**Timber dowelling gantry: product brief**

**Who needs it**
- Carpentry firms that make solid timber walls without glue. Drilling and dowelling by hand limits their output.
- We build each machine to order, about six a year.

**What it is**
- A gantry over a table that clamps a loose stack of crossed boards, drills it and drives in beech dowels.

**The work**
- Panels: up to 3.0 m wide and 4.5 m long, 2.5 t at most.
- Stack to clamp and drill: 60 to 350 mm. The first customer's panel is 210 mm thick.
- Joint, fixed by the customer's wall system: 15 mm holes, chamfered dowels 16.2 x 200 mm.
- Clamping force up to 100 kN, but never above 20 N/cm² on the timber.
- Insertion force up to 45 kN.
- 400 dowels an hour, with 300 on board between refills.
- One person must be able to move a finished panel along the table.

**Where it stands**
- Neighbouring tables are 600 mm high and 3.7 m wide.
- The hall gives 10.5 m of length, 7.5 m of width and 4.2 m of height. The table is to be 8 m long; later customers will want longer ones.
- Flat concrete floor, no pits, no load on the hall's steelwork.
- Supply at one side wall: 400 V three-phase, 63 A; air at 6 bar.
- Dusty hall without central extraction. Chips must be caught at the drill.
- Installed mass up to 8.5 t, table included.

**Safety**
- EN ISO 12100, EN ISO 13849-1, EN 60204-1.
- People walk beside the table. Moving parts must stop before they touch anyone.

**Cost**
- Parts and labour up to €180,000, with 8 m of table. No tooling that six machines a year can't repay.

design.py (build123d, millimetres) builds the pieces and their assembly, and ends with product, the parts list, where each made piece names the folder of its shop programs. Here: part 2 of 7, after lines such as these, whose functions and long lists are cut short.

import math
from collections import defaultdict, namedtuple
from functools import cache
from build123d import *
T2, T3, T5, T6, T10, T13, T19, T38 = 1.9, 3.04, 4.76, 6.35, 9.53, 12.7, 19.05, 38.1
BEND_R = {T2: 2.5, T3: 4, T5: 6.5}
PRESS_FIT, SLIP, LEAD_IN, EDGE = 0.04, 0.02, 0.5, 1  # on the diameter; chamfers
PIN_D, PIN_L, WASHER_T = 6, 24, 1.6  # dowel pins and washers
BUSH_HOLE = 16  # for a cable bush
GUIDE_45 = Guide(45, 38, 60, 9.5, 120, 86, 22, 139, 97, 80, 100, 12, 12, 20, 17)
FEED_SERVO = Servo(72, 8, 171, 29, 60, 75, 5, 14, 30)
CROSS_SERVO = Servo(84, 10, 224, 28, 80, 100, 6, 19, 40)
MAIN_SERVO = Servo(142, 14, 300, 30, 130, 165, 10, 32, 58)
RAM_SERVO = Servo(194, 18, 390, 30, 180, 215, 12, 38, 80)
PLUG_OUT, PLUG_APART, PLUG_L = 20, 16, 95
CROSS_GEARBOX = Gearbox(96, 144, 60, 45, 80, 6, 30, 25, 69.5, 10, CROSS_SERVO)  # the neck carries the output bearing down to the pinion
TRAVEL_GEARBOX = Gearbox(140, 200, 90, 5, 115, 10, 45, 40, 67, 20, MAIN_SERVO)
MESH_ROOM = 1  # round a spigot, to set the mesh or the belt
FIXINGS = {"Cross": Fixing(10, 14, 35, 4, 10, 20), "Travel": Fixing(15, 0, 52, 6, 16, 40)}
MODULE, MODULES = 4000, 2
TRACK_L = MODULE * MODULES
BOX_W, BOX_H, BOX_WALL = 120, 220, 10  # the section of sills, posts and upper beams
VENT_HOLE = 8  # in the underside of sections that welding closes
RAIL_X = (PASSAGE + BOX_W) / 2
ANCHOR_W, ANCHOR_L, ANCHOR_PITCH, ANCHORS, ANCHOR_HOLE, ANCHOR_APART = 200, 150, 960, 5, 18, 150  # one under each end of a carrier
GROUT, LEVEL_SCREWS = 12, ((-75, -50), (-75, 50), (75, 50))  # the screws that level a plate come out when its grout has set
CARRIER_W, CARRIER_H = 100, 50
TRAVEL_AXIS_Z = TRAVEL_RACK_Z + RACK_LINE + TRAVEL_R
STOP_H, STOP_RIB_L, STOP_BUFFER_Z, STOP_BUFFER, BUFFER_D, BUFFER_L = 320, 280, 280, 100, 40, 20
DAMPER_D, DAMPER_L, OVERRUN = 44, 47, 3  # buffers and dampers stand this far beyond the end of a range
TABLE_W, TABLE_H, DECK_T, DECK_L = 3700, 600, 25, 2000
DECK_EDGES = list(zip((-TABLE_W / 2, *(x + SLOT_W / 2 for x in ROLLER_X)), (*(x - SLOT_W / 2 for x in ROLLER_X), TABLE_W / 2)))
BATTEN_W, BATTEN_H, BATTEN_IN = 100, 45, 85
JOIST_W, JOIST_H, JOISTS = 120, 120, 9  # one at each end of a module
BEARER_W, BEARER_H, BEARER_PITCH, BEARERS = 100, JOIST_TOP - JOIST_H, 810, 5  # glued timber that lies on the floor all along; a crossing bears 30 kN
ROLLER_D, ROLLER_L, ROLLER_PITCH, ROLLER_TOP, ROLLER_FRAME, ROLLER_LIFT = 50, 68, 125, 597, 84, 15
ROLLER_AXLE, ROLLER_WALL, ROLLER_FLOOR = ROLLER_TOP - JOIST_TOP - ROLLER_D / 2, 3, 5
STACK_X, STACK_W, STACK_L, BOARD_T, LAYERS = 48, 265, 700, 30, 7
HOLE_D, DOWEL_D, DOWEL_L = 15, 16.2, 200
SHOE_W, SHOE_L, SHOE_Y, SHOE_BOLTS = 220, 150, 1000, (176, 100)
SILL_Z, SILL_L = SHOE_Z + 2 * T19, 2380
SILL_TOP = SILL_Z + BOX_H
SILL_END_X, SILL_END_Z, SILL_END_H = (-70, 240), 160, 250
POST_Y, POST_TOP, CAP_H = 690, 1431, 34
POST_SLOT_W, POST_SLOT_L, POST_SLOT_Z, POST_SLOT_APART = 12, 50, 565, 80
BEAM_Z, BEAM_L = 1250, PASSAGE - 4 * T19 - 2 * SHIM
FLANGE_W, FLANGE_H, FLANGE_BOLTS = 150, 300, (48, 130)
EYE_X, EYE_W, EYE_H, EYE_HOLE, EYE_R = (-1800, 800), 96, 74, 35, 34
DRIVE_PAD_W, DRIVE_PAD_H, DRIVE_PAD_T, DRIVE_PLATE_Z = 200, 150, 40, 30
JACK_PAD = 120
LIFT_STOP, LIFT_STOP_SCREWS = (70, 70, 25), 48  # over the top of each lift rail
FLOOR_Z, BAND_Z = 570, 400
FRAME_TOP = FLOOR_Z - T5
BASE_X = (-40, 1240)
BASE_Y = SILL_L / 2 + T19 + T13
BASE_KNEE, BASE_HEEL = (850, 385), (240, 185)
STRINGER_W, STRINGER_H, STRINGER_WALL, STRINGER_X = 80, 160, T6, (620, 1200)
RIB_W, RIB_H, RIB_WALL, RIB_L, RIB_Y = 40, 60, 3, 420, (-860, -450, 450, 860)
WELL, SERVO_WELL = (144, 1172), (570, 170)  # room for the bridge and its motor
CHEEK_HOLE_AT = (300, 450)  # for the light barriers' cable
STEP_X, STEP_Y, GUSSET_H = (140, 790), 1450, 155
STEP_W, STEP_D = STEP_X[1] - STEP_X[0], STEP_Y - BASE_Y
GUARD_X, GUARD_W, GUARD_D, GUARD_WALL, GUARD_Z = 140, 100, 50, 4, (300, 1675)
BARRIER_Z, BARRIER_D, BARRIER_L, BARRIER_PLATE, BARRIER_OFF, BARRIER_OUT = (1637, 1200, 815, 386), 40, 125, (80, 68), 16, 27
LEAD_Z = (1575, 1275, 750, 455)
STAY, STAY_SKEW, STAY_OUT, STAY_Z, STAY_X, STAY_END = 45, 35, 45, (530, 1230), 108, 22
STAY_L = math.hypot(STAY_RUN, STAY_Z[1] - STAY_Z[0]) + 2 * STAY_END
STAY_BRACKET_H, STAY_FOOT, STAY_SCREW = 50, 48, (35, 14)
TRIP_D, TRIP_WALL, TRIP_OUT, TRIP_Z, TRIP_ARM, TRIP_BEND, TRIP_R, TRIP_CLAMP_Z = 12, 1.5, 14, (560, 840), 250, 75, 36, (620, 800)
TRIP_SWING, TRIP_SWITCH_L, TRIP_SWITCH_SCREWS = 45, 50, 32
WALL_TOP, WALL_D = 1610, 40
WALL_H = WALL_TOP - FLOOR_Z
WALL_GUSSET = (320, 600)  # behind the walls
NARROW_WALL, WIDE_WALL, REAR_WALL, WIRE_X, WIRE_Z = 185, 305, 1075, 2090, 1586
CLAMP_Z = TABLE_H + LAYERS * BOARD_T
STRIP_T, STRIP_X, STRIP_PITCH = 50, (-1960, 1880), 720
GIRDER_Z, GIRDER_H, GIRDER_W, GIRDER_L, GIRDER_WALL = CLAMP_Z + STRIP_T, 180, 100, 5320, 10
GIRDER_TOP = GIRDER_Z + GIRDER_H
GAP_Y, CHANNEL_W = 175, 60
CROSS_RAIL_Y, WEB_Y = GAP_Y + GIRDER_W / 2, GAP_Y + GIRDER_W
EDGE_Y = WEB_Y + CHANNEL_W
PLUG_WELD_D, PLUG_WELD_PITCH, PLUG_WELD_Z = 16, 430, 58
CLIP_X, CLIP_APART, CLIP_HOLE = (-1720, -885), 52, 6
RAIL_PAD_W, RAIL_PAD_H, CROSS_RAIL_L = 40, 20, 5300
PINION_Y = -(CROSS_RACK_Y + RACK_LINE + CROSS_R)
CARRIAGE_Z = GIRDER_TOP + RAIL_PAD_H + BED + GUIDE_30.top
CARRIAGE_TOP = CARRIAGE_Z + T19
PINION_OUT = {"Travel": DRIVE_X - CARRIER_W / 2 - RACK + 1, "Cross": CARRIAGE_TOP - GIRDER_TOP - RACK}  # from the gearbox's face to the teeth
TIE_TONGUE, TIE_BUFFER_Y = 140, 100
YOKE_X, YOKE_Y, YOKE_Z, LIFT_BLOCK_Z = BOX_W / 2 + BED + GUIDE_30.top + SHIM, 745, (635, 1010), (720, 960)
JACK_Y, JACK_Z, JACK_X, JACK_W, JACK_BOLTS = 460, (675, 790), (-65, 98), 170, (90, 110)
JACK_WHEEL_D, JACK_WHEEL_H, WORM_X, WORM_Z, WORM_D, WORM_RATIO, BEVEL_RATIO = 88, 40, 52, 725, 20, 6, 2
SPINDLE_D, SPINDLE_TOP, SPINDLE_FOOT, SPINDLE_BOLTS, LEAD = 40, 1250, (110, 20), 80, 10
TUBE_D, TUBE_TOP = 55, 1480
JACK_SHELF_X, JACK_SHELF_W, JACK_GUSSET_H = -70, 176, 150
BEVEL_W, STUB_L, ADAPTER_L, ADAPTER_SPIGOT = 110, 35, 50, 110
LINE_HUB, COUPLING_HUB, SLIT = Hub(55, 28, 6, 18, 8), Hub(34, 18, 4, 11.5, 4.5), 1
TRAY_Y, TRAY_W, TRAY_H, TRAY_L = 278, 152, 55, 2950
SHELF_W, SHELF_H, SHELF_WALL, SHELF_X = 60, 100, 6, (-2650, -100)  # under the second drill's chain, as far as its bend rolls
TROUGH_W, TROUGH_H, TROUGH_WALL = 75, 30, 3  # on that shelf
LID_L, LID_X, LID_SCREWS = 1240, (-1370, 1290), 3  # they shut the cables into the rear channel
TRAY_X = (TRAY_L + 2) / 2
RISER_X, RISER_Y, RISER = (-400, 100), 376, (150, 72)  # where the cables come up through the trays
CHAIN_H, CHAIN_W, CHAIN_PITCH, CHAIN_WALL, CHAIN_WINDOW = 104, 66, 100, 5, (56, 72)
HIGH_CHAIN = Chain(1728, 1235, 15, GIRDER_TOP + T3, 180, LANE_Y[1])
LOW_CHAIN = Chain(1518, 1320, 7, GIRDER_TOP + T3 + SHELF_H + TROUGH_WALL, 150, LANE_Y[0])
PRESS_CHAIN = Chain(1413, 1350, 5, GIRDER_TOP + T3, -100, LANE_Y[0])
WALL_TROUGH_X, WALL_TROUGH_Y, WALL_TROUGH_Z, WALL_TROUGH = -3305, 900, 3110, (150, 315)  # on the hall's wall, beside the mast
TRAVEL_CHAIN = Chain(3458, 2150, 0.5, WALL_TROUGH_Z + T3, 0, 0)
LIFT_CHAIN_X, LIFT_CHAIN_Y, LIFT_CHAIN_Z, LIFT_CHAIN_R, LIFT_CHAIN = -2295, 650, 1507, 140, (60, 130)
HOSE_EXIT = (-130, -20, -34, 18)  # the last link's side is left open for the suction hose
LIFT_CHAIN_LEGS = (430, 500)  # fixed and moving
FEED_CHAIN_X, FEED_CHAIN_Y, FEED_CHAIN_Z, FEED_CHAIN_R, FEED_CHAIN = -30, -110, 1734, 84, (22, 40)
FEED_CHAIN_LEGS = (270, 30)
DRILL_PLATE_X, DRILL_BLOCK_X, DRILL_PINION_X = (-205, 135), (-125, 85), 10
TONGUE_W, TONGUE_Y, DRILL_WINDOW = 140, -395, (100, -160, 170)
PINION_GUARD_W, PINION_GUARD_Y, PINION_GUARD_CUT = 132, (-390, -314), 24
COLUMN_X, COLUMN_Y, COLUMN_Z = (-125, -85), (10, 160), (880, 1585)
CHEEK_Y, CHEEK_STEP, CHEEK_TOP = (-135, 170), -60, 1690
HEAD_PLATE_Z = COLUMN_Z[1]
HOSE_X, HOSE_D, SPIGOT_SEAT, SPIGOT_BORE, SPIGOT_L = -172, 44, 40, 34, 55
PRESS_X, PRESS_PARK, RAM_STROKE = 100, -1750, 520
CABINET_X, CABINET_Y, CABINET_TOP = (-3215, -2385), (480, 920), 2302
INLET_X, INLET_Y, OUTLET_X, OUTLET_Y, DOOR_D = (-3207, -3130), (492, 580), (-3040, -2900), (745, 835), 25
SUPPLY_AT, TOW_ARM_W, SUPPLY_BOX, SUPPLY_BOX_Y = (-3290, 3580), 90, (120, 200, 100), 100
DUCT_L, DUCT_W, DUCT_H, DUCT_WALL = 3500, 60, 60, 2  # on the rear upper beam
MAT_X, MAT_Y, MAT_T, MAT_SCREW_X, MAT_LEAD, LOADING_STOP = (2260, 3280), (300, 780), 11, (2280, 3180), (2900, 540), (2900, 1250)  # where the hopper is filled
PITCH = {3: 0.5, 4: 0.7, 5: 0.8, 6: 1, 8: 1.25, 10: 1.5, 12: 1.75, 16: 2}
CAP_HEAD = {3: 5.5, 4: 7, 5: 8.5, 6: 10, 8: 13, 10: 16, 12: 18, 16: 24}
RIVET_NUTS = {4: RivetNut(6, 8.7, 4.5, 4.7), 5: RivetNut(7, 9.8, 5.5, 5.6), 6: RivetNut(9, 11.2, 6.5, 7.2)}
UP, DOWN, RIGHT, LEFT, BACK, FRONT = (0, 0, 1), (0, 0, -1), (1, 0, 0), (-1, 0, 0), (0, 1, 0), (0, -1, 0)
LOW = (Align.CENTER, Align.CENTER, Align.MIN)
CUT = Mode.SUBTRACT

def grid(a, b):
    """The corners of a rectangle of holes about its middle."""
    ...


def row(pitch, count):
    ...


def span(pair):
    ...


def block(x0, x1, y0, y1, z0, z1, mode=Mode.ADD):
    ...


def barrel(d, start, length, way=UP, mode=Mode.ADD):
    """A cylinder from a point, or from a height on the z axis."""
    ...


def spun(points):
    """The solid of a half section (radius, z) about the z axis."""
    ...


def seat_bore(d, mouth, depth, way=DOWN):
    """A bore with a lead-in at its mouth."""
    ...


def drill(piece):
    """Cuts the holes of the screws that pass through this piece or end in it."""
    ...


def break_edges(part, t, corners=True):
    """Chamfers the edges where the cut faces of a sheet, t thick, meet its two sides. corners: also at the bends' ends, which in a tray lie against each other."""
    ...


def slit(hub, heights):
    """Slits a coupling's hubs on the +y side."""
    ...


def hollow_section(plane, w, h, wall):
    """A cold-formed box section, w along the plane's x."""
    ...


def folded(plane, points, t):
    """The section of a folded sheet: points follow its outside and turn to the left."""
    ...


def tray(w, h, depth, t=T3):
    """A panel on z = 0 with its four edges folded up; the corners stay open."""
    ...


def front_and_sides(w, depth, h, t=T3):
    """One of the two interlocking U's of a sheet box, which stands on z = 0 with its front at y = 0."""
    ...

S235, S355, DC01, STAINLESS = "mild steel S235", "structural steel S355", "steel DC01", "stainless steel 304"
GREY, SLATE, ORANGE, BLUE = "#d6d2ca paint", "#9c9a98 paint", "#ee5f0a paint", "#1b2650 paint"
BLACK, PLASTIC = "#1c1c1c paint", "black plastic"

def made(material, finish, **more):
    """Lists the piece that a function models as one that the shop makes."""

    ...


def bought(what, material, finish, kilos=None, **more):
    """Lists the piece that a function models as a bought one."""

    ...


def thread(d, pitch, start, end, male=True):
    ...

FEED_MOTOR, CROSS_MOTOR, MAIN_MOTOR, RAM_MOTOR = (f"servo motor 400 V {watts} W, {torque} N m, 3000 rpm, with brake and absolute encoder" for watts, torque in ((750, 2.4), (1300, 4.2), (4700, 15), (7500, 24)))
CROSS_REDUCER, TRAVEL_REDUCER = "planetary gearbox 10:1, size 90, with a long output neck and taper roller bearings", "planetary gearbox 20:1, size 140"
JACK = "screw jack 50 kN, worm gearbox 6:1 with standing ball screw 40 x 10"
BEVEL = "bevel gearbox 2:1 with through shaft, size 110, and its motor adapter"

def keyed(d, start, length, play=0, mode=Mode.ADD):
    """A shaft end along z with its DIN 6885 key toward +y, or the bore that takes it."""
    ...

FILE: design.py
def end_washer(piece, fixing):
    with BuildPart() as part:
        barrel(fixing.washer_d, 0, fixing.washer_t)
        chamfer(part.edges().filter_by(GeomType.CIRCLE), LEAD_IN)
        drill(piece)
    return part.part


@bought("shaft end washer 35 x 4 for M10, hardened", "steel", "blackened steel")
def make_cross_end_washer():
    return end_washer("Cross end washer", FIXINGS["Cross"])


@bought("shaft end washer 52 x 6 for M16, hardened", "steel", "blackened steel")
def make_travel_end_washer():
    return end_washer("Travel end washer", FIXINGS["Travel"])


def servo_housing(piece, size):
    """The flange lies on z = 0, the shaft points to +z, the plugs hang on the +y side."""
    half, relief = size.square / 2, size.circle / math.sqrt(8) - CAP_HEAD[size.screw] / 2 - 1.5
    with BuildPart() as part:
        with BuildSketch():
            RectangleRounded(size.square, size.square, 3)
        extrude(amount=-size.length)
        with Locations(*[(x, y, -size.flange) for x, y in grid(2 * (relief + half), 2 * (relief + half))]):
            Box(size.square, size.square, size.length, align=(Align.CENTER, Align.CENTER, Align.MAX), mode=CUT)  # room for the screws
        barrel(size.spigot, 0, 2.5)
        barrel(0.68 * size.square, -size.length, size.cap, DOWN)  # encoder
        block(-2 * PLUG_APART + 3, 2 * PLUG_APART - 3, half - 1, half + PLUG_OUT + 13, 4 - size.length, 34 - size.length)
        for x in (-PLUG_APART, PLUG_APART):
            barrel(24, (x, half + PLUG_OUT, 20 - size.length), PLUG_L - 20)
        barrel(size.shaft + 0.2, 10 - size.length, size.length, mode=CUT)
        barrel(0.5 * size.square + 1, 29.9 - size.length, size.length - 59.8, mode=CUT)
        drill(piece)
    return part.part


def servo_rotor(size, key=True):
    with BuildPart() as part:
        barrel(size.shaft, 12 - size.length, size.length - 12 + size.shaft_l)
        barrel(0.5 * size.square, 30 - size.length, size.length - 60)
        chamfer(part.edges().group_by(Axis.Z)[-1], 0.8)
        if key:
            keyed(size.shaft, size.shaft_l / 2 - 5, size.shaft_l / 2)
    return part.part


@bought(FEED_MOTOR, "aluminium", BLACK, 2.7)
def make_feed_servo():
    return servo_housing("Feed servo", FEED_SERVO)


@bought(FEED_MOTOR, "steel", "steel", 0.8)
def make_feed_rotor():
    return servo_rotor(FEED_SERVO, key=False)


@bought(CROSS_MOTOR, "aluminium", BLACK, 4.3)
def make_cross_servo():
    return servo_housing("Cross servo", CROSS_SERVO)


@bought(CROSS_MOTOR, "steel", "steel", 1.5)
def make_cross_rotor():
    return servo_rotor(CROSS_SERVO)


@bought(MAIN_MOTOR, "aluminium", BLACK, 15)
def make_main_servo():
    return servo_housing("Main servo", MAIN_SERVO)


@bought(MAIN_MOTOR, "steel", "steel", 6)
def make_main_rotor():
    return servo_rotor(MAIN_SERVO)


@bought(RAM_MOTOR, "aluminium", BLACK, 28)
def make_ram_servo():
    return servo_housing("Ram servo", RAM_SERVO)


@bought(RAM_MOTOR, "steel", "steel", 12)
def make_ram_rotor():
    return servo_rotor(RAM_SERVO)


def gearbox_housing(piece, size):
    """The output face lies on z = 0, the servo's flange at z = -length."""
    with BuildPart() as part:
        barrel(size.d, 0, size.length, DOWN)
        barrel(size.spigot, 0, size.neck)
        with BuildSketch(Plane.XY.offset(-size.length)):
            RectangleRounded(size.servo.square + 4, size.servo.square + 4, 3)
        extrude(amount=size.length / 3)
        barrel(size.servo.spigot + 0.04, -size.length, 3, mode=CUT)
        barrel(size.journal + 0.2, size.neck, size.length + size.neck, DOWN, CUT)
        barrel(0.5 * size.d, -size.length, 6, mode=CUT)
        barrel(0.6 * size.d + 1, 5.9 - size.length, size.length - 35.8, mode=CUT)
        drill(piece)
    return part.part


def gearbox_input(size):
    with BuildPart() as part:
        barrel(0.6 * size.d, 6, size.length / 2 - 6.1)  # keyed hub and sun gear, from the servo's flange
        keyed(size.servo.shaft, 0, size.servo.shaft_l + 1, 0.02, CUT)
    return part.part


def gearbox_output(kind, size):
    shoulder = PINION_OUT[kind] - FIXINGS[kind].hub
    with BuildPart() as part:
        barrel(0.6 * size.d, -size.length / 2, size.length / 2 - 30)  # planet carrier
        barrel(size.journal, -30, 30 + shoulder)
        barrel(size.shaft, shoulder, size.shaft_l - shoulder)
        chamfer(part.edges().group_by(Axis.Z)[-1], LEAD_IN)
        keyed(size.shaft, shoulder + EDGE, size.shaft_l - shoulder - 2 * EDGE)
        drill(f"{kind} output")
    return part.part


@bought(CROSS_REDUCER, "steel", BLACK, 2.2)
def make_cross_gearbox():
    return gearbox_housing("Cross gearbox", CROSS_GEARBOX)


@bought(CROSS_REDUCER, "steel", "steel", 0.4)
def make_cross_sun():
    return gearbox_input(CROSS_GEARBOX)


@bought(CROSS_REDUCER, "steel", "steel", 0.9)
def make_cross_output():
    return gearbox_output("Cross", CROSS_GEARBOX)


@bought(TRAVEL_REDUCER, "steel", BLACK, 11)
def make_travel_gearbox():
    return gearbox_housing("Travel gearbox", TRAVEL_GEARBOX)


@bought(TRAVEL_REDUCER, "steel", "steel", 1.5)
def make_travel_sun():
    return gearbox_input(TRAVEL_GEARBOX)


@bought(TRAVEL_REDUCER, "steel", "steel", 4.5)
def make_travel_output():
    return gearbox_output("Travel", TRAVEL_GEARBOX)


# The jack's parts share an origin on the spindle's axis, level with the worm.
@bought(JACK, "cast iron", BLUE, 13)
def make_jack():
    with BuildPart() as part:
        block(*JACK_X, -JACK_W / 2, JACK_W / 2, JACK_Z[0] - WORM_Z, JACK_Z[1] - WORM_Z)
        fillet(part.edges().filter_by(Axis.Z), 10)
        for side in (-1, 1):
            barrel(62, (WORM_X, side * JACK_W / 2, 0), 3, (0, side, 0))  # bearing covers
        block(JACK_X[0], JACK_X[0] + 8, 22 - JACK_W / 2, JACK_W / 2 - 22, JACK_Z[0] - WORM_Z + 18, JACK_Z[1] - WORM_Z - 18, CUT)
        barrel(SPINDLE_D + 1, -100, 200, mode=CUT)
        barrel(JACK_WHEEL_D + 0.4, -JACK_WHEEL_H / 2 - 0.1, JACK_WHEEL_H + 0.2, mode=CUT)
        barrel(WORM_D + 0.2, (WORM_X, -JACK_W, 0), 2 * JACK_W, BACK, CUT)
        drill("Jack")
    return part.part


@bought(JACK, "steel", "zinc steel")
def make_jack_tube():
    with BuildPart() as part:
        barrel(TUBE_D, JACK_Z[1] - WORM_Z, TUBE_TOP - JACK_Z[1])
        chamfer(part.edges().group_by(Axis.Z)[-1], 2)
        barrel(TUBE_D - 6, JACK_Z[1] - WORM_Z, TUBE_TOP - JACK_Z[1] - 6, mode=CUT)
    return part.part


@bought(JACK, "bronze", "bronze")
def make_jack_wheel():
    with BuildPart() as part:
        Cylinder(JACK_WHEEL_D / 2, JACK_WHEEL_H)  # worm wheel with the ball nut in its hub
        Hole(SPINDLE_D / 2 + 0.05)
        Torus(WORM_X, WORM_D / 2 + 0.2, mode=CUT)  # the throat that the worm runs in
    return part.part


@bought(JACK, "steel", "steel")
def make_jack_worm():
    with BuildPart() as part:
        barrel(WORM_D, (WORM_X, -JACK_W / 2 - STUB_L, 0), JACK_W + 2 * STUB_L, BACK)
    return part.part


@bought(JACK, "bearing steel", "#4a4640 steel")
def make_jack_spindle():
    foot = SILL_TOP + T19 - WORM_Z
    with BuildPart() as part:
        barrel(SPINDLE_D, foot, SPINDLE_TOP - WORM_Z - foot)  # the ball thread, at its major diameter
        barrel(SPINDLE_FOOT[0], foot, SPINDLE_FOOT[1])
        drill("Jack spindle")
    return part.part


# The bevel gearbox's housing and through shaft share an origin on the shaft; the motor lies toward +x.
BEVEL_FACE = YOKE_X - WORM_X


@bought(BEVEL, "cast iron", BLUE, 8)
def make_bevel_gearbox():
    half = MAIN_SERVO.square / 2
    with BuildPart() as part:
        block(-BEVEL_FACE, BEVEL_FACE, -BEVEL_W / 2, BEVEL_W / 2, -BEVEL_W / 2, BEVEL_W / 2)
        block(BEVEL_FACE - 22, BEVEL_FACE, -half, half, -half, half)
        fillet(part.edges().filter_by(Axis.X), 6)
        barrel(WORM_D + 0.2, (0, -BEVEL_W, 0), 2 * BEVEL_W, BACK, CUT)
        barrel(50.4, (0, -26.2, 0), 52.4, BACK, CUT)
        barrel(50.4, (0, 0, 0), BEVEL_FACE, RIGHT, CUT)
        barrel(ADAPTER_SPIGOT + 2 * SLIP, (BEVEL_FACE, 0, 0), 5, LEFT, CUT)
        drill("Bevel gearbox")
    return part.part


@bought(BEVEL, "aluminium", BLUE)
def make_motor_adapter():
    """The servo's flange lies on z = 0; the spigot reaches through the yoke and centres it on the gearbox."""
    with BuildPart() as part:
        with BuildSketch():
            RectangleRounded(MAIN_SERVO.square, MAIN_SERVO.square, 6)
        extrude(amount=ADAPTER_L)
        barrel(ADAPTER_SPIGOT, ADAPTER_L, T19 + 4)
        chamfer(part.edges().group_by(Axis.Z)[-1], LEAD_IN)
        seat_bore(MAIN_SERVO.spigot + 2 * SLIP, (0, 0, 0), 3, UP)
        barrel(MAIN_SERVO.shaft + 16.2, 0, ADAPTER_L + T19 + 4, mode=CUT)
        barrel(80.2, 29.9, 20.2, mode=CUT)
        drill("Motor adapter")
    return part.part


@bought(BEVEL, "steel", "steel")
def make_bevel_input():
    with BuildPart() as part:
        barrel(MAIN_SERVO.shaft + 16, 6, ADAPTER_L + T19 + BEVEL_FACE - WORM_D / 2 - 6.5)  # keyed hub and bevel pinion, from the servo's flange
        barrel(80, 30, 20)  # its bearings
        keyed(MAIN_SERVO.shaft, 0, MAIN_SERVO.shaft_l + 1, 0.02, CUT)
    return part.part


@bought(BEVEL, "steel", "steel")
def make_bevel_shaft():
    with BuildPart() as part:
        barrel(WORM_D, (0, -BEVEL_W / 2 - STUB_L - 15, 0), BEVEL_W + 2 * STUB_L + 30, BACK)
        barrel(50, (0, 24.5, 0), 1.5, BACK)
    return part.part


LINE_SHAFT_Y = (BEVEL_W / 2 + 22, JACK_Y - JACK_W / 2 - 7)
LINE_HUB_Z = (LINE_HUB.length / 2, span(LINE_SHAFT_Y) - LINE_HUB.length / 2)


@bought("line shaft with two clamping jaw couplings, bore 20, 160 N m", "aluminium", "aluminium", 1.4)
def make_line_shaft():
    length = span(LINE_SHAFT_Y)
    with BuildPart() as part:
        barrel(36, 0, length)
        for z in (0, length - 66):
            barrel(LINE_HUB.d, z, 66)
        for z in (0, length - LINE_HUB.length - 1):
            barrel(WORM_D, z, LINE_HUB.length + 1, mode=CUT)
        slit(LINE_HUB, LINE_HUB_Z)
        drill("Line shaft")
    return part.part


@bought("rubber buffer 40 x 20 with M8 stud", "rubber NR", "black rubber", threads=[thread(8, 1.25, (0, 0, 0), (0, 0, -12))])
def make_buffer():
    with BuildPart() as part:
        barrel(BUFFER_D, 0, BUFFER_L)
        fillet(part.edges().group_by(Axis.Z)[-1], 4)
        barrel(8, 0, 12, DOWN)
    return part.part


@bought("elastomer profile damper 44 x 47 with M8 stud, stroke 21, 110 J", "TPU", "black rubber", threads=[thread(8, 1.25, (0, 0, 0), (0, 0, -12))])
def make_damper():
    with BuildPart() as part:
        barrel(DAMPER_D, 0, DAMPER_L)
        fillet(part.edges().group_by(Axis.Z)[-1], 8)
        barrel(8, 0, 12, DOWN)
    return part.part


@bought("cellular buffer 100 x 100 with M12 stud, 780 J", "foam", "#d8c9a0 plastic", 0.5, threads=[thread(12, 1.75, (0, 0, 0), (0, 0, -16))])
def make_track_buffer():
    with BuildPart() as part:
        barrel(STOP_BUFFER, 0, STOP_BUFFER)
        fillet(part.edges().group_by(Axis.Z)[-1], 12)
        barrel(12, 0, 16, DOWN)
    return part.part


def rivet_nut(d):
    hole, length, threaded, neck = RIVET_NUTS[d]
    with BuildPart() as part:
        add(spun([(neck / 2, 0), (hole / 2 + 0.5, 0), (hole / 2, -0.5), (hole / 2, -length), (d / 2, -length), (d / 2, threaded - length), (neck / 2, threaded - length)]))
    return part.part


def bought_rivet_nut(d):
    _, length, threaded, _ = RIVET_NUTS[d]
    return bought(f"blind rivet nut M{d}, small countersunk head, steel", "steel", "zinc steel", threads=[thread(d, PITCH[d], (0, 0, threaded - length), (0, 0, -length), False)])


@bought_rivet_nut(4)
def make_rivet_nut_m4():
    return rivet_nut(4)


@bought_rivet_nut(5)
def make_rivet_nut_m5():
    return rivet_nut(5)


@bought_rivet_nut(6)
def make_rivet_nut_m6():
    return rivet_nut(6)


@bought(f"ISO2338 {PIN_D}x{PIN_L}", "steel", "ground steel")
def make_dowel_pin():
    with BuildPart() as part:
        barrel(PIN_D, 0, PIN_L)
        chamfer(part.edges().filter_by(GeomType.CIRCLE), LEAD_IN)
    return part.part


@bought("ISO7089 M6", "steel", "zinc steel")
def make_washer():
    with BuildPart() as part:
        barrel(12, 0, WASHER_T)
        Hole(3.2)
    return part.part


@bought("cable bush, grommet for a 16 mm hole", "PA6", PLASTIC)
def make_cable_bush():
    with BuildPart() as part:
        barrel(BUSH_HOLE + 4, 0, 2)
        barrel(BUSH_HOLE, 0, 6, DOWN)
        barrel(BUSH_HOLE - 4, -6, 8, mode=CUT)
    return part.part


# ---------------------------------------------------------------- track and table


@made(S355, SLATE)
def make_rail_carrier():
    with BuildPart() as part:
        Box(CARRIER_W, MODULE, CARRIER_H, align=LOW)
        drill("Rail carrier")
    return part.part


def anchor_pad(piece, t):
    with BuildPart() as part:
        with BuildSketch():
            RectangleRounded(ANCHOR_W, ANCHOR_L, 10)
            with GridLocations(ANCHOR_APART, 0, 2, 1):
                Circle(ANCHOR_HOLE / 2, mode=CUT)  # M16 floor anchors
        extrude(amount=t)
        drill(piece)
    return part.part


@made(S355, SLATE)
def make_anchor_plate():
    return anchor_pad("Anchor plate", T13)


@bought("epoxy resin grout, poured", "epoxy resin", "#8a8884 plastic")
def make_grout_pad():
    return anchor_pad("Grout pad", GROUT)


@made(S355, ORANGE)
def make_end_stop():
    with BuildPart() as part:
        Box(CARRIER_W, T19, STOP_H, align=LOW)
        fillet(part.edges().filter_by(Axis.Y).group_by(Axis.Z)[-1], 20)
        break_edges(part, T19)
        drill("End stop")
    return part.part


@made(S355, ORANGE)
def make_stop_rib():
    with BuildPart() as part:
        with BuildSketch(Plane.YZ):
            Polygon((0, 0), (STOP_RIB_L, 0), (STOP_RIB_L, 30), (30, STOP_H), (0, STOP_H), align=None)
        extrude(amount=T19 / 2, both=True)
        break_edges(part, T19)
    return part.part


@made("spruce", "spruce")
def make_bearer():
    with BuildPart() as part:
        Box(BEARER_W, MODULE, BEARER_H, align=LOW)
        drill("Bearer")
    return part.part


@made("spruce", "spruce")
def make_joist():
    with BuildPart() as part:
        Box(TABLE_W, JOIST_W, JOIST_H, align=LOW)
        drill("Joist")
    return part.part


@made("spruce", "spruce")
def make_batten():
    with BuildPart() as part:
        Box(BATTEN_W, MODULE, BATTEN_H, align=LOW)
        drill("Batten")
    return part.part


DECKS = ("Left deck", "Second deck", "Middle deck", "Fourth deck", "Right deck")
PLY = "#ead6be wood"


def deck(k):
    with BuildPart() as part:
        Box(span(DECK_EDGES[k]), DECK_L, DECK_T, align=LOW)
        drill(DECKS[k])
    return part.part


@made("plywood", PLY)
def make_left_deck():
    return deck(0)


@made("plywood", PLY)
def make_second_deck():
    return deck(1)


@made("plywood", PLY)
def make_middle_deck():
    return deck(2)


@made("plywood", PLY)
def make_fourth_deck():
    return deck(3)


@made("plywood", PLY)
def make_right_deck():
    return deck(4)


ROLLER_TRACK = "lifting roller track on a pneumatic hose cylinder, 4000 long, 32 rollers of 50 at 125 pitch, lift 15, 8 kN at 6 bar"


@bought(ROLLER_TRACK, "steel", "zinc steel", 10)
def make_roller_track():
    """The channel, with the lifting hose in its floor."""
    with BuildPart() as part:
        Box(ROLLER_FRAME, MODULE, ROLLER_AXLE - 6, align=LOW)
        with Locations((0, 0, ROLLER_FLOOR)):
            Box(ROLLER_FRAME - 2 * ROLLER_WALL, MODULE - 2 * ROLLER_WALL, ROLLER_AXLE, align=LOW, mode=CUT)
        drill("Roller track")
    return part.part


@bought(ROLLER_TRACK, "steel", "zinc steel", 16)
def make_roller_rail():
    w = ROLLER_FRAME - 2 * ROLLER_WALL - 0.2
    with BuildPart() as part:
        with Locations((0, 0, ROLLER_FLOOR)):
            Box(w, MODULE - 2 * ROLLER_WALL - 0.2, ROLLER_AXLE + 12 - ROLLER_FLOOR, align=LOW)
            Box(w - 2 * ROLLER_WALL, MODULE - 4 * ROLLER_WALL, ROLLER_D + ROLLER_AXLE, align=LOW, mode=CUT)
        for d, length in ((ROLLER_D, ROLLER_L), (10, ROLLER_FRAME + 12)):
            with BuildSketch(Plane.YZ):
                with Locations(*[(y, ROLLER_AXLE) for y in row(ROLLER_PITCH, MODULE // ROLLER_PITCH)]):
                    Circle(d / 2)
            extrude(amount=length / 2, both=True)
    return part.part


@bought("3/2 hand valve G1/4 with detent and inlet coupling, 10 bar", "aluminium", SLATE, 0.25)
def make_table_valve():
    with BuildPart() as part:
        Box(80, 40, 6, align=LOW)
        Box(40, 40, 36, align=LOW)
        barrel(10, 36, 50)  # lever
        barrel(16, (0, -20, 20), 35, FRONT)  # coupling
        drill("Table valve")
    return part.part


ROW_X = (PRESS_X - 110, PRESS_X)  # the holes of the row under the bridge


@bought("stack of seven crossed spruce boards, the work", "spruce", "#c9975a wood", prop=True)
def make_board_stack():
    with BuildPart() as part:
        for k in range(LAYERS):
            with Locations((0, 0, k * BOARD_T)):
                Box(STACK_W - 14 * (k % 2), STACK_L - 24 * (k % 2), BOARD_T, align=LOW)
        for x in ROW_X:
            barrel(HOLE_D + 0.2, (x - STACK_X, 0, 8), LAYERS * BOARD_T, mode=CUT)
    return part.part


# ---------------------------------------------------------------- side frames and upper beams


@made(S355, GREY)
def make_sill():
    with BuildPart() as part:
        extrude(hollow_section(Plane.XZ, BOX_W, BOX_H, BOX_WALL), amount=SILL_L / 2, both=True)
        barrel(VENT_HOLE, 0, BOX_H, DOWN, CUT)
    return part.part


@made(S355, GREY)
def make_sill_end():
    with BuildPart() as part:
        block(*SILL_END_X, -T19 / 2, T19 / 2, 0, SILL_END_H)
        fillet(part.edges().filter_by(Axis.Y), 10)
        break_edges(part, T19)
        drill("Sill end")
    return part.part


@made(S355, GREY)
def make_sill_foot():
    with BuildPart() as part:
        with BuildSketch():
            RectangleRounded(SHOE_W, SHOE_L, 10)
            with GridLocations(GUIDE_45.across, GUIDE_45.along, 2, 2):
                Circle(11, mode=CUT)  # room for the heads of the block's screws
        extrude(amount=T19)
        drill("Sill foot")
    return part.part


@made(S355, "blackened steel")
def make_shoe():
    with BuildPart() as part:
        with BuildSketch():
            RectangleRounded(SHOE_W, SHOE_L, 10)
        extrude(amount=T19)
        drill("Shoe")
    return part.part


@made(S355, GREY)
def make_post():
    with BuildPart() as part:
        extrude(hollow_section(Plane.XY, BOX_W, BOX_H, BOX_WALL), amount=POST_TOP - SILL_TOP)
        with BuildSketch(Plane.YZ):
            with Locations((0, POST_SLOT_Z - SILL_TOP)):
                with GridLocations(POST_SLOT_APART, 0, 2, 1):
                    SlotOverall(POST_SLOT_L, POST_SLOT_W, rotation=90)
        extrude(amount=-BOX_W, mode=CUT)
        drill("Post")
    return part.part


CAP_W, CAP_L = BOX_W + 2 * T2 + 1, BOX_H + 2 * T2


@made(DC01, GREY)
def make_post_cap():
    with BuildPart() as part:
        tray(CAP_W, CAP_L, CAP_H, T2)
        drill("Post cap")
    return part.part


def beam_flange(piece):
    with BuildPart() as part:
        Box(T19, FLANGE_W, FLANGE_H)
        fillet(part.edges().filter_by(Axis.X), 8)
        drill(piece)
    return part.part


@made(S355, GREY)
def make_post_pad():
    return beam_flange("Post pad")


@made(S355, GREY)
def make_beam_flange():
    return beam_flange("Beam flange")


@made(S355, GREY)
def make_upper_beam():
    with BuildPart() as part:
        extrude(hollow_section(Plane.YZ, BOX_W, BOX_H, BOX_WALL), amount=BEAM_L / 2, both=True)
        barrel(VENT_HOLE, 0, BOX_H, DOWN, CUT)
    return part.part


@made(S235, GREY)
def make_cable_duct():
    with BuildPart() as part:
        extrude(hollow_section(Plane.YZ, DUCT_W, DUCT_H, DUCT_WALL), amount=DUCT_L / 2, both=True)
    return part.part


@made(S355, GREY)
def make_lifting_eye():
    with BuildPart() as part:
        with BuildSketch(Plane.XZ):
            with BuildLine():
                crown = CenterArc((0, EYE_H - EYE_R), EYE_R, 20, 140)
                Polyline(crown @ 1, (-EYE_W / 2, 0), (EYE_W / 2, 0), crown @ 0)
            make_face()
            with Locations((0, EYE_H - EYE_R)):
                Circle(EYE_HOLE / 2, mode=CUT)
        extrude(amount=T13 / 2, both=True)
    return part.part


@made(S355, GREY)
def make_jack_pad():
    with BuildPart() as part:
        Box(JACK_PAD, JACK_PAD, T19, align=LOW)
        fillet(part.edges().filter_by(Axis.Z), 10)
        drill("Jack pad")
    return part.part


@made(S355, GREY)
def make_lift_stop():
    with BuildPart() as part:
        Box(*LIFT_STOP, align=LOW)
        drill("Lift stop")
    return part.part


@made(S355, GREY)
def make_drive_pad():
    with BuildPart() as part:
        Box(DRIVE_PAD_T, DRIVE_PAD_W, DRIVE_PAD_H)
        drill("Drive pad")
    return part.part


@made(S355, GREY)
def make_drive_plate():
    with BuildPart() as part:
        block(-T19, 0, -DRIVE_PAD_W / 2, DRIVE_PAD_W / 2, DRIVE_PLATE_Z - TRAVEL_AXIS_Z, SILL_Z + (BOX_H + DRIVE_PAD_H) / 2 - TRAVEL_AXIS_Z)
        fillet(part.edges().filter_by(Axis.X), 15)
        barrel(TRAVEL_GEARBOX.spigot + MESH_ROOM, (0, 0, 0), T19, LEFT, CUT)
        break_edges(part, T19)
        drill("Drive plate")
    return part.part


# ---------------------------------------------------------------- platforms and guards


@made(S235, ORANGE)
def make_base_cheek():
    with BuildPart() as part:
        with BuildSketch(Plane.XZ):
            outline = [(BASE_X[0], BASE_HEEL[1]), BASE_HEEL, BASE_KNEE, (BASE_X[1], BASE_KNEE[1]), (BASE_X[1], FRAME_TOP), (BASE_X[0], FRAME_TOP)]
            Polygon(*[(x, z - FRAME_TOP) for x, z in outline], align=None)
            with Locations((CHEEK_HOLE_AT[0], CHEEK_HOLE_AT[1] - FRAME_TOP)):
                Circle(BUSH_HOLE / 2, mode=CUT)
        extrude(amount=T13 / 2, both=True)
        break_edges(part, T13)
        drill("Base cheek")
    return part.part


@made(S235, ORANGE)
def make_stringer():
    with BuildPart() as part:
        extrude(hollow_section(Plane.XZ, STRINGER_W, STRINGER_H, STRINGER_WALL), amount=BASE_Y - T13, both=True)
        barrel(VENT_HOLE, 0, STRINGER_H, DOWN, CUT)
        drill("Stringer")
    return part.part


@made(S235, ORANGE)
def make_floor_rib():
    with BuildPart() as part:
        extrude(hollow_section(Plane.YZ, RIB_W, RIB_H, RIB_WALL), amount=RIB_L / 2, both=True)
    return part.part


def platform_floor(piece, outlet=False):
    with BuildPart() as part:
        block(*BASE_X, -BASE_Y, BASE_Y, 0, T5)
        for x, y in (WELL, SERVO_WELL):
            block(BASE_X[0], x, -y, y, 0, T5, CUT)
        if outlet:
            block(*(-RAIL_X - x for x in OUTLET_X[::-1]), *(-y for y in OUTLET_Y[::-1]), 0, T5, CUT)  # under the cabinet's
        break_edges(part, T5)
        drill(piece)
    return part.part


@made(S235, "#b8b2aa paint")
def make_left_floor():
    return platform_floor("Left floor", outlet=True)


@made(S235, "#b8b2aa paint")
def make_right_floor():
    return platform_floor("Right floor")


def step_band(piece):
    with BuildPart() as part:
        front_and_sides(STEP_W, STEP_D, FRAME_TOP - BAND_Z, T5)
        break_edges(part, T5)
        drill(piece)
    return part.part


@made(S235, ORANGE)
def make_right_hand_step_band():
    return step_band("Right hand step band")


@made(S235, ORANGE)
def make_left_hand_step_band():
    return step_band("Left hand step band")


@made(S235, "#b8b2aa paint")
def make_step_tread():
    with BuildPart() as part:
        block(-STEP_W / 2, STEP_W / 2, 0, STEP_D, 0, T5)
        fillet(part.edges().filter_by(Axis.Z).group_by(Axis.Y)[0], BEND_R[T5] + T5)
        break_edges(part, T5)
    return part.part


@made(S235, ORANGE)
def make_step_gusset():
    with BuildPart() as part:
        with BuildSketch(Plane.XZ):
            Polygon((0, 0), (0, -GUSSET_H), (STEP_W - 24, -6), (STEP_W - 24, 0), align=None)
        extrude(amount=T5 / 2, both=True)
        break_edges(part, T5)
    return part.part


def guard_tube(piece):
    with BuildPart() as part:
        extrude(hollow_section(Plane.XY, GUARD_W, GUARD_D, GUARD_WALL), amount=span(GUARD_Z))
        for z in LEAD_Z:
            barrel(BUSH_HOLE, (0, 0, z - GUARD_Z[0]), GUARD_D, FRONT, CUT)
        drill(piece)
    return part.part


@made(S235, ORANGE)
def make_right_hand_guard_post():
    return guard_tube("Right hand guard post")

@made(S235, ORANGE)
def make_left_hand_guard_post():
    return guard_tube("Left hand guard post")


def tube_plug(w, h, wall):
    with BuildPart() as part:
        with BuildSketch():
            RectangleRounded(w, h, 2 * wall)
        extrude(amount=3)
        with BuildSketch():
            RectangleRounded(w - 2 * wall, h - 2 * wall, wall)
        extrude(amount=-6)
    return part.part


@bought("ribbed tube plug 100 x 50", "LDPE", "#ee5f0a plastic")
def make_guard_plug():
    return tube_plug(GUARD_W, GUARD_D, GUARD_WALL)


@bought("safety light barrier head 24 V 4 W, two time-of-flight sensors back to back, in a hood with its bracket", "aluminium", "#2e2b2a paint", 0.35)
def make_light_barrier():
    """One beam looks across the lane and the table, the other along the platform's front."""
    w, h = BARRIER_PLATE
    with BuildPart() as part:
        with BuildSketch():
            RectangleRounded(w, h, 8)
        extrude(amount=3)
        block(-22, 22, -10, 10, 3, BARRIER_OUT)
        barrel(BARRIER_D, (BARRIER_OFF - BARRIER_L / 2, 0, BARRIER_OUT), BARRIER_L, RIGHT)
        for end in (-1, 1):
            barrel(BARRIER_D - 6, (BARRIER_OFF + end * BARRIER_L / 2, 0, BARRIER_OUT), 18, (-end, 0, 0), CUT)
        drill("Light barrier")
    return part.part


STAY_OUTLINE = [(u * c - v * s, u * s + v * c) for c, s in ((1, 0), (0, 1), (-1, 0), (0, -1)) for u, v in ((STAY / 2, -STAY / 2), (STAY / 2, -5), (STAY / 2 - 5, -5), (STAY / 2 - 5, -10), (STAY / 2 - 9, -10), (STAY / 2 - 13, -5), (STAY / 2 - 13, 5), (STAY / 2 - 9, 10), (STAY / 2 - 5, 10), (STAY / 2 - 5, 5), (STAY / 2, 5))]
STAY_CORE = STAY - 26


@made("aluminium 6063-T6", "aluminium")
def make_stay():
    with BuildPart() as part:
        with BuildSketch():
            Polygon(*STAY_OUTLINE, align=None)  # slot profile 45 x 45, slot 10
        extrude(amount=STAY_L / 2, both=True)
        drill("Stay")
    return part.part


@made(S235, "zinc steel")
def make_stay_bracket():
    """The foot lies on y = 0, under the stay's pivot; the lug follows the stay's side."""
    skew = math.radians(STAY_SKEW)
    corner = STAY_OUT * math.tan(skew) - (STAY / 2 + T3) / math.cos(skew)
    reach = STAY_OUT / math.cos(skew) - (STAY / 2 + T3) * math.tan(skew) + 18
    with BuildPart() as part:
        extrude(folded(Plane.XY, [(corner - reach * math.sin(skew), reach * math.cos(skew)), (corner, 0), (STAY_FOOT, 0)], T3), amount=STAY_BRACKET_H / 2, both=True)
        drill("Stay bracket")
    return part.part


@made(STAINLESS, "stainless steel")
def make_trip_rod():
    """A feeler across the lane between post and table: what it meets swings it, and its stem turns the trip switch."""
    with BuildPart() as part:
        with BuildLine(Plane.XZ):
            stem = Line((0, span(TRIP_Z)), (0, 0))
            bend = JernArc(stem @ 1, stem % 1, TRIP_R, TRIP_BEND)
            Line(bend @ 1, bend @ 1 + (bend % 1) * TRIP_ARM)
        with BuildSketch(Plane.XY.offset(span(TRIP_Z))):
            Circle(TRIP_D / 2)
            Circle(TRIP_D / 2 - TRIP_WALL, mode=CUT)
        sweep()
    return part.part


@bought("pipe clamp for 12 mm tube, sliding fit", "PP", PLASTIC)
def make_rod_clamp():
    with BuildPart() as part:
        block(-14, 14, -13, 27, 0, 2 * TRIP_OUT)
        barrel(TRIP_D + 0.3, (-14, 2, TRIP_OUT), 28, RIGHT, CUT)
        drill("Rod clamp")
    return part.part


TRIP_SWITCH = "hinge safety switch 24 V, two channels, opens at 3 degrees either way, centring spring, hollow shaft with a clamp for 12 mm"


@bought(TRIP_SWITCH, "PA6-GF30", PLASTIC, 0.08)
def make_trip_switch():
    with BuildPart() as part:
        block(-TRIP_SWITCH_L / 2, TRIP_SWITCH_L / 2, -13, 27, 0, 2 * TRIP_OUT)
        barrel(TRIP_D + 5.1, (-TRIP_SWITCH_L / 2, 2, TRIP_OUT), TRIP_SWITCH_L, RIGHT, CUT)
        barrel(TRIP_D + 9.1, (-5.05, 2, TRIP_OUT), 10.1, RIGHT, CUT)
        drill("Trip switch")
    return part.part


@bought(TRIP_SWITCH, "stainless steel", "stainless steel", 0.04)
def make_trip_shaft():
    with BuildPart() as part:
        barrel(TRIP_D + 5, (-TRIP_SWITCH_L / 2, 2, TRIP_OUT), TRIP_SWITCH_L, RIGHT)
        barrel(TRIP_D + 9, (-5, 2, TRIP_OUT), 10, RIGHT)  # cam
        barrel(TRIP_D, (-TRIP_SWITCH_L / 2, 2, TRIP_OUT), TRIP_SWITCH_L, RIGHT, CUT)
    return part.part


@bought("pressure-sensitive safety mat 24 V, two channels, 1020 x 480, with its edge trim", "rubber NBR", "black rubber", 7)
def make_safety_mat():
    with BuildPart() as part:
        block(*MAT_X, *MAT_Y, 0, MAT_T)
        chamfer(part.edges().group_by(Axis.Z)[-1], 6)
        drill("Safety mat")
    return part.part


def guard_wall(piece, w, h=WALL_H):
    with BuildPart() as part:
        tray(w, h, WALL_D)
        break_edges(part, T3, corners=False)
        drill(piece)
    return part.part


@made(DC01, GREY)
def make_narrow_wall():
    return guard_wall("Narrow wall", NARROW_WALL)


@made(DC01, GREY)
def make_wide_wall():
    return guard_wall("Wide wall", WIDE_WALL)


@made(DC01, GREY)
def make_window_wall():
    return guard_wall("Window wall", WIDE_WALL)


@made(S235, GREY)
def make_wall_gusset():
    foot, high = WALL_GUSSET
    with BuildPart() as part:
        with BuildSketch(Plane.YZ):
            Polygon((0, 0), (foot, 0), (foot, 15), (15, high), (0, high), align=None)
        extrude(amount=T5 / 2, both=True)
        break_edges(part, T5)
    return part.part


@bought("pull-wire switch 24 V, two channels", "zinc", ORANGE, 0.08)
def make_wire_switch():
    with BuildPart() as part:
        block(-18, 18, -10, 10, 0, 22)
        barrel(14, (0, 0, 12), 20, BACK)
        drill("Wire switch")
    return part.part


# ---------------------------------------------------------------- bridge


@made(S355, GREY)
def make_girder():
    with BuildPart() as part:
        extrude(hollow_section(Plane.YZ, GIRDER_W, GIRDER_H, GIRDER_WALL), amount=GIRDER_L / 2, both=True)
        drill("Girder")
    return part.part


PLUG_WELDS = row(PLUG_WELD_PITCH, 13)


def channel(piece):
    """The back lies on z = 0, the flanges point to +z."""
    with BuildPart() as part:
        Box(GIRDER_L, GIRDER_H, CHANNEL_W, align=LOW)
        block(-GIRDER_L, GIRDER_L, GIRDER_WALL - GIRDER_H / 2, GIRDER_H / 2 - GIRDER_WALL, GIRDER_WALL, CHANNEL_W, CUT)
        with BuildSketch():
            with Locations(*[(x, PLUG_WELD_Z - GIRDER_H / 2) for x in PLUG_WELDS]):
                Circle(PLUG_WELD_D / 2)
            with Locations(*[(x, PLUG_WELD_Z - GIRDER_H / 2 + z) for x in CLIP_X for z in row(CLIP_APART, 2)]):
                Circle(CLIP_HOLE / 2)
        extrude(amount=GIRDER_WALL, mode=CUT)
        drill(piece)
    return part.part


@made(S355, "#bdb9b0 paint")
def make_front_channel():
    return channel("Front channel")


@made(S355, "#bdb9b0 paint")
def make_rear_channel():
    return channel("Rear channel")


@made(S355, GREY)
def make_rail_pad():
    with BuildPart() as part:
        Box(CROSS_RAIL_L, RAIL_PAD_W, RAIL_PAD_H, align=LOW)
        drill("Rail pad")
    return part.part


@made(S355, GREY)
def make_end_tie():
    high = CARRIAGE_TOP + 15 - GIRDER_Z
    with BuildPart() as part:
        block(0, T13, -EDGE_Y, EDGE_Y, 0, GIRDER_H)
        block(0, T13, -TIE_TONGUE, TIE_TONGUE, 0, high)
        fillet(part.edges().filter_by(Axis.X).group_by(Axis.Z)[-1], 15)
        break_edges(part, T13)
        drill("End tie")
    return part.part


@made(S355, GREY)
def make_lift_yoke():
    """Its origin lies on the clamp motor's axis."""
    with BuildPart() as part:
        block(0, T19, -YOKE_Y, YOKE_Y, YOKE_Z[0] - WORM_Z, YOKE_Z[1] - WORM_Z)
        fillet(part.edges().filter_by(Axis.X), 15)
        for y, z in ((EDGE_Y, GIRDER_Z), (GAP_Y, CLAMP_Z)):
            block(0, T19, -y, y, z - WORM_Z, YOKE_Z[1], CUT)  # the girders' seat, and room for the heads to pass
        barrel(ADAPTER_SPIGOT + MESH_ROOM, (0, 0, 0), T19, RIGHT, CUT)
        break_edges(part, T19)
        drill("Lift yoke")
    return part.part


@made(S355, GREY)
def make_jack_shelf():
    with BuildPart() as part:
        block(JACK_SHELF_X, YOKE_X, -JACK_SHELF_W / 2, JACK_SHELF_W / 2, 0, T19)
        Hole(TUBE_D / 2 + 2.5)
        drill("Jack shelf")
    return part.part


@made(S355, GREY)
def make_jack_gusset():
    with BuildPart() as part:
        with BuildSketch(Plane.XZ):
            Polygon((JACK_SHELF_X, 0), (YOKE_X, 0), (YOKE_X, JACK_GUSSET_H), (YOKE_X - 15, JACK_GUSSET_H), (JACK_SHELF_X, 15), align=None)
        extrude(amount=T13 / 2, both=True)
    return part.part


@made("spruce", "#c79a58 wood")
def make_pressure_strip():
    with BuildPart() as part:
        Box(span(STRIP_X), EDGE_Y - GAP_Y, STRIP_T, align=LOW)
        drill("Pressure strip")
    return part.part


@made(S235, GREY)
def make_chain_tray():
    with BuildPart() as part:
        extrude(folded(Plane.YZ, [(0, TRAY_H), (0, 0), (TRAY_W, 0), (TRAY_W, TRAY_H)], T3), amount=TRAY_L / 2, both=True)
        with BuildSketch():
            with Locations(*[(x - math.copysign(TRAY_X, x), RISER_Y - TRAY_Y) for x in RISER_X]):
                RectangleRounded(*RISER, 15)
        extrude(amount=T3, mode=CUT)
        break_edges(part, T3)
        drill("Chain tray")
    return part.part


@made(S235, GREY)
def make_chain_shelf():
    with BuildPart() as part:
        extrude(hollow_section(Plane.YZ, SHELF_W, SHELF_H, SHELF_WALL), amount=span(SHELF_X) / 2, both=True)
        drill("Chain shelf")
    return part.part


@made(S235, GREY)
def make_shelf_trough():
    with BuildPart() as part:
        Box(span(SHELF_X), TROUGH_W, TROUGH_H, align=LOW)
        with Locations((0, 0, TROUGH_WALL)):
            Box(span(SHELF_X), TROUGH_W - 2 * TROUGH_WALL, TROUGH_H, align=LOW, mode=CUT)
        drill("Shelf trough")
    return part.part


@made(DC01, "#bdb9b0 paint")
def make_channel_lid():
    with BuildPart() as part:
        with BuildSketch():
            RectangleRounded(LID_L, GIRDER_H, 3)
        extrude(amount=T2)
        break_edges(part, T2)
        drill("Channel lid")
    return part.part


# ---------------------------------------------------------------- energy chains


def chain_links(pins, high, wide, wall):
    """Two side bands with a boss at each pin, and two crossbars to each link; pins lie in the XZ plane."""
    pins = [Vector(*p) for p in pins]
    normals = [(b - a).normalized().rotate(Axis.Z, 90) for a, b in zip(pins, pins[1:])]
    mitres = [(m + n) * (high / 2 / (1 + m.dot(n))) for m, n in zip(normals[:1] + normals, normals + normals[-1:])]
    bar = min(8, high / 8)
    with BuildPart(mode=Mode.PRIVATE) as part:
        with BuildSketch(Plane.XZ.offset(wide / 2 - wall)):
            Polygon(*[p + m for p, m in zip(pins, mitres)], *[p - m for p, m in zip(pins, mitres)][::-1], align=None)
        extrude(amount=0.7 * wall)
        with BuildSketch(Plane.XZ.offset(wide / 2 - wall)):
            with Locations(*pins[1:-1]):
                Circle(0.4 * high)
                Circle(0.13 * high, mode=CUT)
        extrude(amount=wall)
        mirror(about=Plane.XZ)
        with BuildSketch(Plane.XZ):
            with Locations(*[Location((a + b) / 2 + n * side * (high - bar - 1) / 2, math.degrees(math.atan2(n.Y, n.X))) for a, b, n in zip(pins, pins[1:], normals) for side in (-1, 1)]):
                Rectangle(bar, high / 4)
        extrude(amount=wide / 2 - wall, both=True)
    return part.part


def chain_bend(size):
    return (size.z - size.bed - CHAIN_H / 2 - size.span * math.tan(math.radians(size.sag / 2))) / (1 + math.cos(math.radians(size.sag)))


def chain_path(size, s, out=0):
    """The point (x, z) and heading s along a lying chain from its moving end, which lies at the origin; out: toward the outside of the bend."""
    sag, r = math.radians(size.sag), chain_bend(size)
    big = size.span / math.sin(sag)
    turn = min(s / big, sag) + min(max(s - big * sag, 0) / r, math.pi - sag)
    first, rest = min(turn, sag), max(s - big * sag - r * (math.pi - sag), 0)
    x = -big * math.sin(first) - r * (math.sin(turn) - math.sin(first)) + rest
    z = big * (math.cos(first) - 1) + r * (math.cos(turn) - math.cos(first))
    return (x - out * math.sin(turn), z + out * math.cos(turn)), (-math.cos(turn), -math.sin(turn))


def chain_count(size):
    count = 20
    while chain_path(size, count * CHAIN_PITCH)[0][0] < size.fixed:
        count += 1
    return count


def chain_end(size):
    return chain_path(size, chain_count(size) * CHAIN_PITCH)[0][0]


@cache
def whole_chain(size):
    end, bed, inside = chain_end(size), size.bed - size.z, CHAIN_W / 2 - CHAIN_WALL
    with BuildPart(mode=Mode.PRIVATE) as part:
        add(chain_links([chain_path(size, k * CHAIN_PITCH)[0] for k in range(chain_count(size) + 1)], CHAIN_H, CHAIN_W, CHAIN_WALL))
        block(-20, 0, -CHAIN_W / 2, CHAIN_W / 2, -CHAIN_H / 2, CHAIN_H / 2)  # end brackets
        block(-21, 0, -CHAIN_WINDOW[0] / 2, CHAIN_WINDOW[0] / 2, -CHAIN_WINDOW[1] / 2, CHAIN_WINDOW[1] / 2, CUT)
        block(0, 10, -CHAIN_W, CHAIN_W, -CHAIN_H, CHAIN_H, CUT)
        block(end - 20, end + 60, -inside, inside, bed, bed + 6)
    return part.part


def lying_chain(piece, size, moving):
    top = size.bed - size.z + CHAIN_H
    with BuildPart() as part:
        add(whole_chain(size))
        split(bisect_by=Plane.XY.offset(top + (1 if moving else 0.5)), keep=Keep.TOP if moving else Keep.BOTTOM)
        if moving and size in (HIGH_CHAIN, LOW_CHAIN):
            block(*HOSE_EXIT[:2], -CHAIN_W, 0, *HOSE_EXIT[2:], CUT)
        drill(piece)
    return part.part


def arch_path(r, legs, s, out=0):
    """The point (x, z) and heading s along a standing chain, from its fixed end on the -x side."""
    turn = min(max(s - legs[0], 0) / r, math.pi)
    z = min(s - legs[0], 0) - max(s - legs[0] - math.pi * r, 0)
    return (-(r + out) * math.cos(turn), z + (r + out) * math.sin(turn)), (math.sin(turn), math.cos(turn))


@cache
def whole_arch(r, legs, section):
    count = round((length := sum(legs) + math.pi * r) / (1.1 * section[0]))
    return chain_links([arch_path(r, legs, length * k / count)[0] for k in range(count + 1)], *section, section[1] / 14)


CHAIN_USES = [("104 x 66", "the first drill"), ("104 x 66", "the second drill"), ("104 x 66", "the press"), ("60 x 130", "the bridge"), ("22 x 40", "a drill slide"), ("104 x 66", "the gantry")]
CHAINS = [f"energy chain {size} for {use}, with threaded bushes and strain relief in its ends" for size, use in CHAIN_USES]


@bought(CHAINS[0], "PA6-GF30", PLASTIC)
def make_high_chain_run():
    return lying_chain("High chain run", HIGH_CHAIN, False)


@bought(CHAINS[0], "PA6-GF30", PLASTIC)
def make_high_chain_arch():
    return lying_chain("High chain arch", HIGH_CHAIN, True)


@bought(CHAINS[1], "PA6-GF30", PLASTIC)
def make_low_chain_run():
    return lying_chain("Low chain run", LOW_CHAIN, False)


@bought(CHAINS[1], "PA6-GF30", PLASTIC)
def make_low_chain_arch():
    return lying_chain("Low chain arch", LOW_CHAIN, True)


@bought(CHAINS[2], "PA6-GF30", PLASTIC)
def make_press_chain_run():
    return lying_chain("Press chain run", PRESS_CHAIN, False)


@bought(CHAINS[2], "PA6-GF30", PLASTIC)
def make_press_chain_arch():
    return lying_chain("Press chain arch", PRESS_CHAIN, True)


@bought(CHAINS[5], "PA6-GF30", PLASTIC)
def make_travel_chain_run():
    return lying_chain("Travel chain run", TRAVEL_CHAIN, False)


@bought(CHAINS[5], "PA6-GF30", PLASTIC)
def make_travel_chain_arch():
    return lying_chain("Travel chain arch", TRAVEL_CHAIN, True)


@bought("guide trough 150 x 315 for an energy chain, galvanised, in lengths of 2 m", "steel", "zinc steel")
def make_wall_trough():
    w, h = WALL_TROUGH
    with BuildPart() as part:
        extrude(folded(Plane.XZ, [(-w / 2, h), (-w / 2, 0), (w / 2, 0), (w / 2, h)], T3), amount=TRACK_L / 2, both=True)
        drill("Wall trough")
    return part.part


@bought("terminal box 400 V 63 A for the hall's supply, with cable glands and an air coupling", "aluminium", SLATE, 1.5)
def make_supply_box():
    with BuildPart() as part:
        Box(*SUPPLY_BOX, align=LOW)
        fillet(part.edges().filter_by(Axis.Z), 8)
        drill("Supply box")
    return part.part


LIFT_CHAIN_OUT, LIFT_CHAIN_IN = LIFT_CHAIN_X - CABINET_X[1], -(RAIL_X + YOKE_X + T19) - LIFT_CHAIN_X  # to the cabinet and to the yoke
LIFT_CHAIN_TAB = 70


@bought(CHAINS[3], "PA6-GF30", "#3a3a3a plastic")
def make_lift_chain_run():
    high, wide = LIFT_CHAIN
    x, z = -LIFT_CHAIN_R, -LIFT_CHAIN_LEGS[0]
    with BuildPart() as part:
        add(whole_arch(LIFT_CHAIN_R, LIFT_CHAIN_LEGS, LIFT_CHAIN))
        split(bisect_by=Plane.YZ.offset(x + high / 2 + 0.3), keep=Keep.BOTTOM)
        block(x - high / 2, x + high / 2, -LIFT_CHAIN_OUT, 8 - wide / 2, z, z + 20)  # end bracket
        block(x - high / 2, x + high / 2, -LIFT_CHAIN_OUT, 8 - LIFT_CHAIN_OUT, z - LIFT_CHAIN_TAB, z)
        drill("Lift chain run")
    return part.part


@bought(CHAINS[3], "PA6-GF30", "#3a3a3a plastic")
def make_lift_chain_arch():
    high, wide = LIFT_CHAIN
    x, z = LIFT_CHAIN_R, -LIFT_CHAIN_LEGS[1]
    with BuildPart() as part:
        add(whole_arch(LIFT_CHAIN_R, LIFT_CHAIN_LEGS, LIFT_CHAIN))
        split(bisect_by=Plane.YZ.offset(high / 2 - x + 0.8), keep=Keep.TOP)
        block(x - high / 2, x + high / 2, wide / 2 - 8, LIFT_CHAIN_IN, z, z + 20)  # end bracket
        block(x - high / 2, x + high / 2, LIFT_CHAIN_IN - 8, LIFT_CHAIN_IN, z - LIFT_CHAIN_TAB, z)
        drill("Lift chain arch")
    return part.part


@bought(CHAINS[4], "PA6-GF30", PLASTIC)
def make_feed_chain_run():
    high, wide = FEED_CHAIN
    x, z = -FEED_CHAIN_R, -FEED_CHAIN_LEGS[0]
    with BuildPart() as part:
        add(whole_arch(FEED_CHAIN_R, FEED_CHAIN_LEGS, FEED_CHAIN))
        split(bisect_by=Plane.YZ.offset(x + high / 2 + 0.3), keep=Keep.BOTTOM)
        block(x - high / 2, x - high / 2 + 3, 1 - wide / 2, wide / 2 - 1, z - 30, z + 8)  # end bracket
        drill("Feed chain run")
    return part.part


@bought(CHAINS[4], "PA6-GF30", PLASTIC)
def make_feed_chain_arch():
    high, wide = FEED_CHAIN
    x, z = FEED_CHAIN_R, -FEED_CHAIN_LEGS[1]
    with BuildPart() as part:
        add(whole_arch(FEED_CHAIN_R, FEED_CHAIN_LEGS, FEED_CHAIN))
        split(bisect_by=Plane.YZ.offset(high / 2 - x + 0.8), keep=Keep.TOP)
        block(x - high / 2 + 1, x + high / 2 - 1, -wide / 2, 5 - wide / 2, z - 30, z + 8)  # end bracket
        drill("Feed chain arch")
    return part.part


# ---------------------------------------------------------------- drill heads

FEED_SET, RAM_SET = "ball screw and nut 25 x 10, 29 kN", "ball screw and nut 40 x 10 with lubrication units, 52.9 kN"
FEED_THRUST, RAM_THRUST = "bolt-on axial angular contact bearing 17 x 62 x 25", "bolt-on axial angular contact bearing 30 x 100 x 38, 65 kN"
SPINDLE_MOTOR = "IEC induction motor 80 B14, 400 V 2200 W at 100 Hz, 2850 rpm, drilling version with paired angular contact bearings 7204 for 5 kN of thrust either way"


def carriage_plan(x_span, pinion_x):
    block(*x_span, -WEB_Y, WEB_Y, 0, T19)
    block(pinion_x - TONGUE_W / 2, pinion_x + TONGUE_W / 2, TONGUE_Y, 0, 0, T19)
    barrel(CROSS_GEARBOX.spigot + MESH_ROOM, (pinion_x, PINION_Y, 0), T19, mode=CUT)


@made(S355, ORANGE)
def make_drill_carriage():
    with BuildPart() as part:
        carriage_plan(DRILL_PLATE_X, DRILL_PINION_X)
        fillet(part.edges().filter_by(Axis.Z).filter_by(GeomType.LINE).filter_by(lambda e: abs(e.center().Y - PINION_Y) > 1), 10)
        block(COLUMN_X[0], *DRILL_WINDOW, 0, T19, CUT)
        with BuildSketch():
            SlotCenterPoint((HOSE_X - 50, 0), (HOSE_X, 0), HOSE_D + 6)
        extrude(amount=T19, mode=CUT)
        break_edges(part, T19)
        drill("Drill carriage")
    return part.part


@made(S235, ORANGE)
def make_pinion_guard():
    x, (front, back), cut = PINION_GUARD_W / 2, PINION_GUARD_Y, PINION_GUARD_CUT
    with BuildPart() as part:
        section = folded(Plane.XY, [(u, v - PINION_Y) for u, v in ((-x, back), (-x, front + cut), (cut - x, front), (x - cut, front), (x, front + cut), (x, back))], T3)
        extrude(section, amount=GIRDER_TOP + 3 - CARRIAGE_Z)
    return part.part


@made(S355, ORANGE)
def make_column_cheek():
    with BuildPart() as part:
        block(0, T13, *CHEEK_Y, 0, HEAD_PLATE_Z - CARRIAGE_TOP)
        block(0, T13, CHEEK_Y[0], CHEEK_STEP, 0, CHEEK_TOP - CARRIAGE_TOP)
        break_edges(part, T13)
        drill("Column cheek")
    return part.part
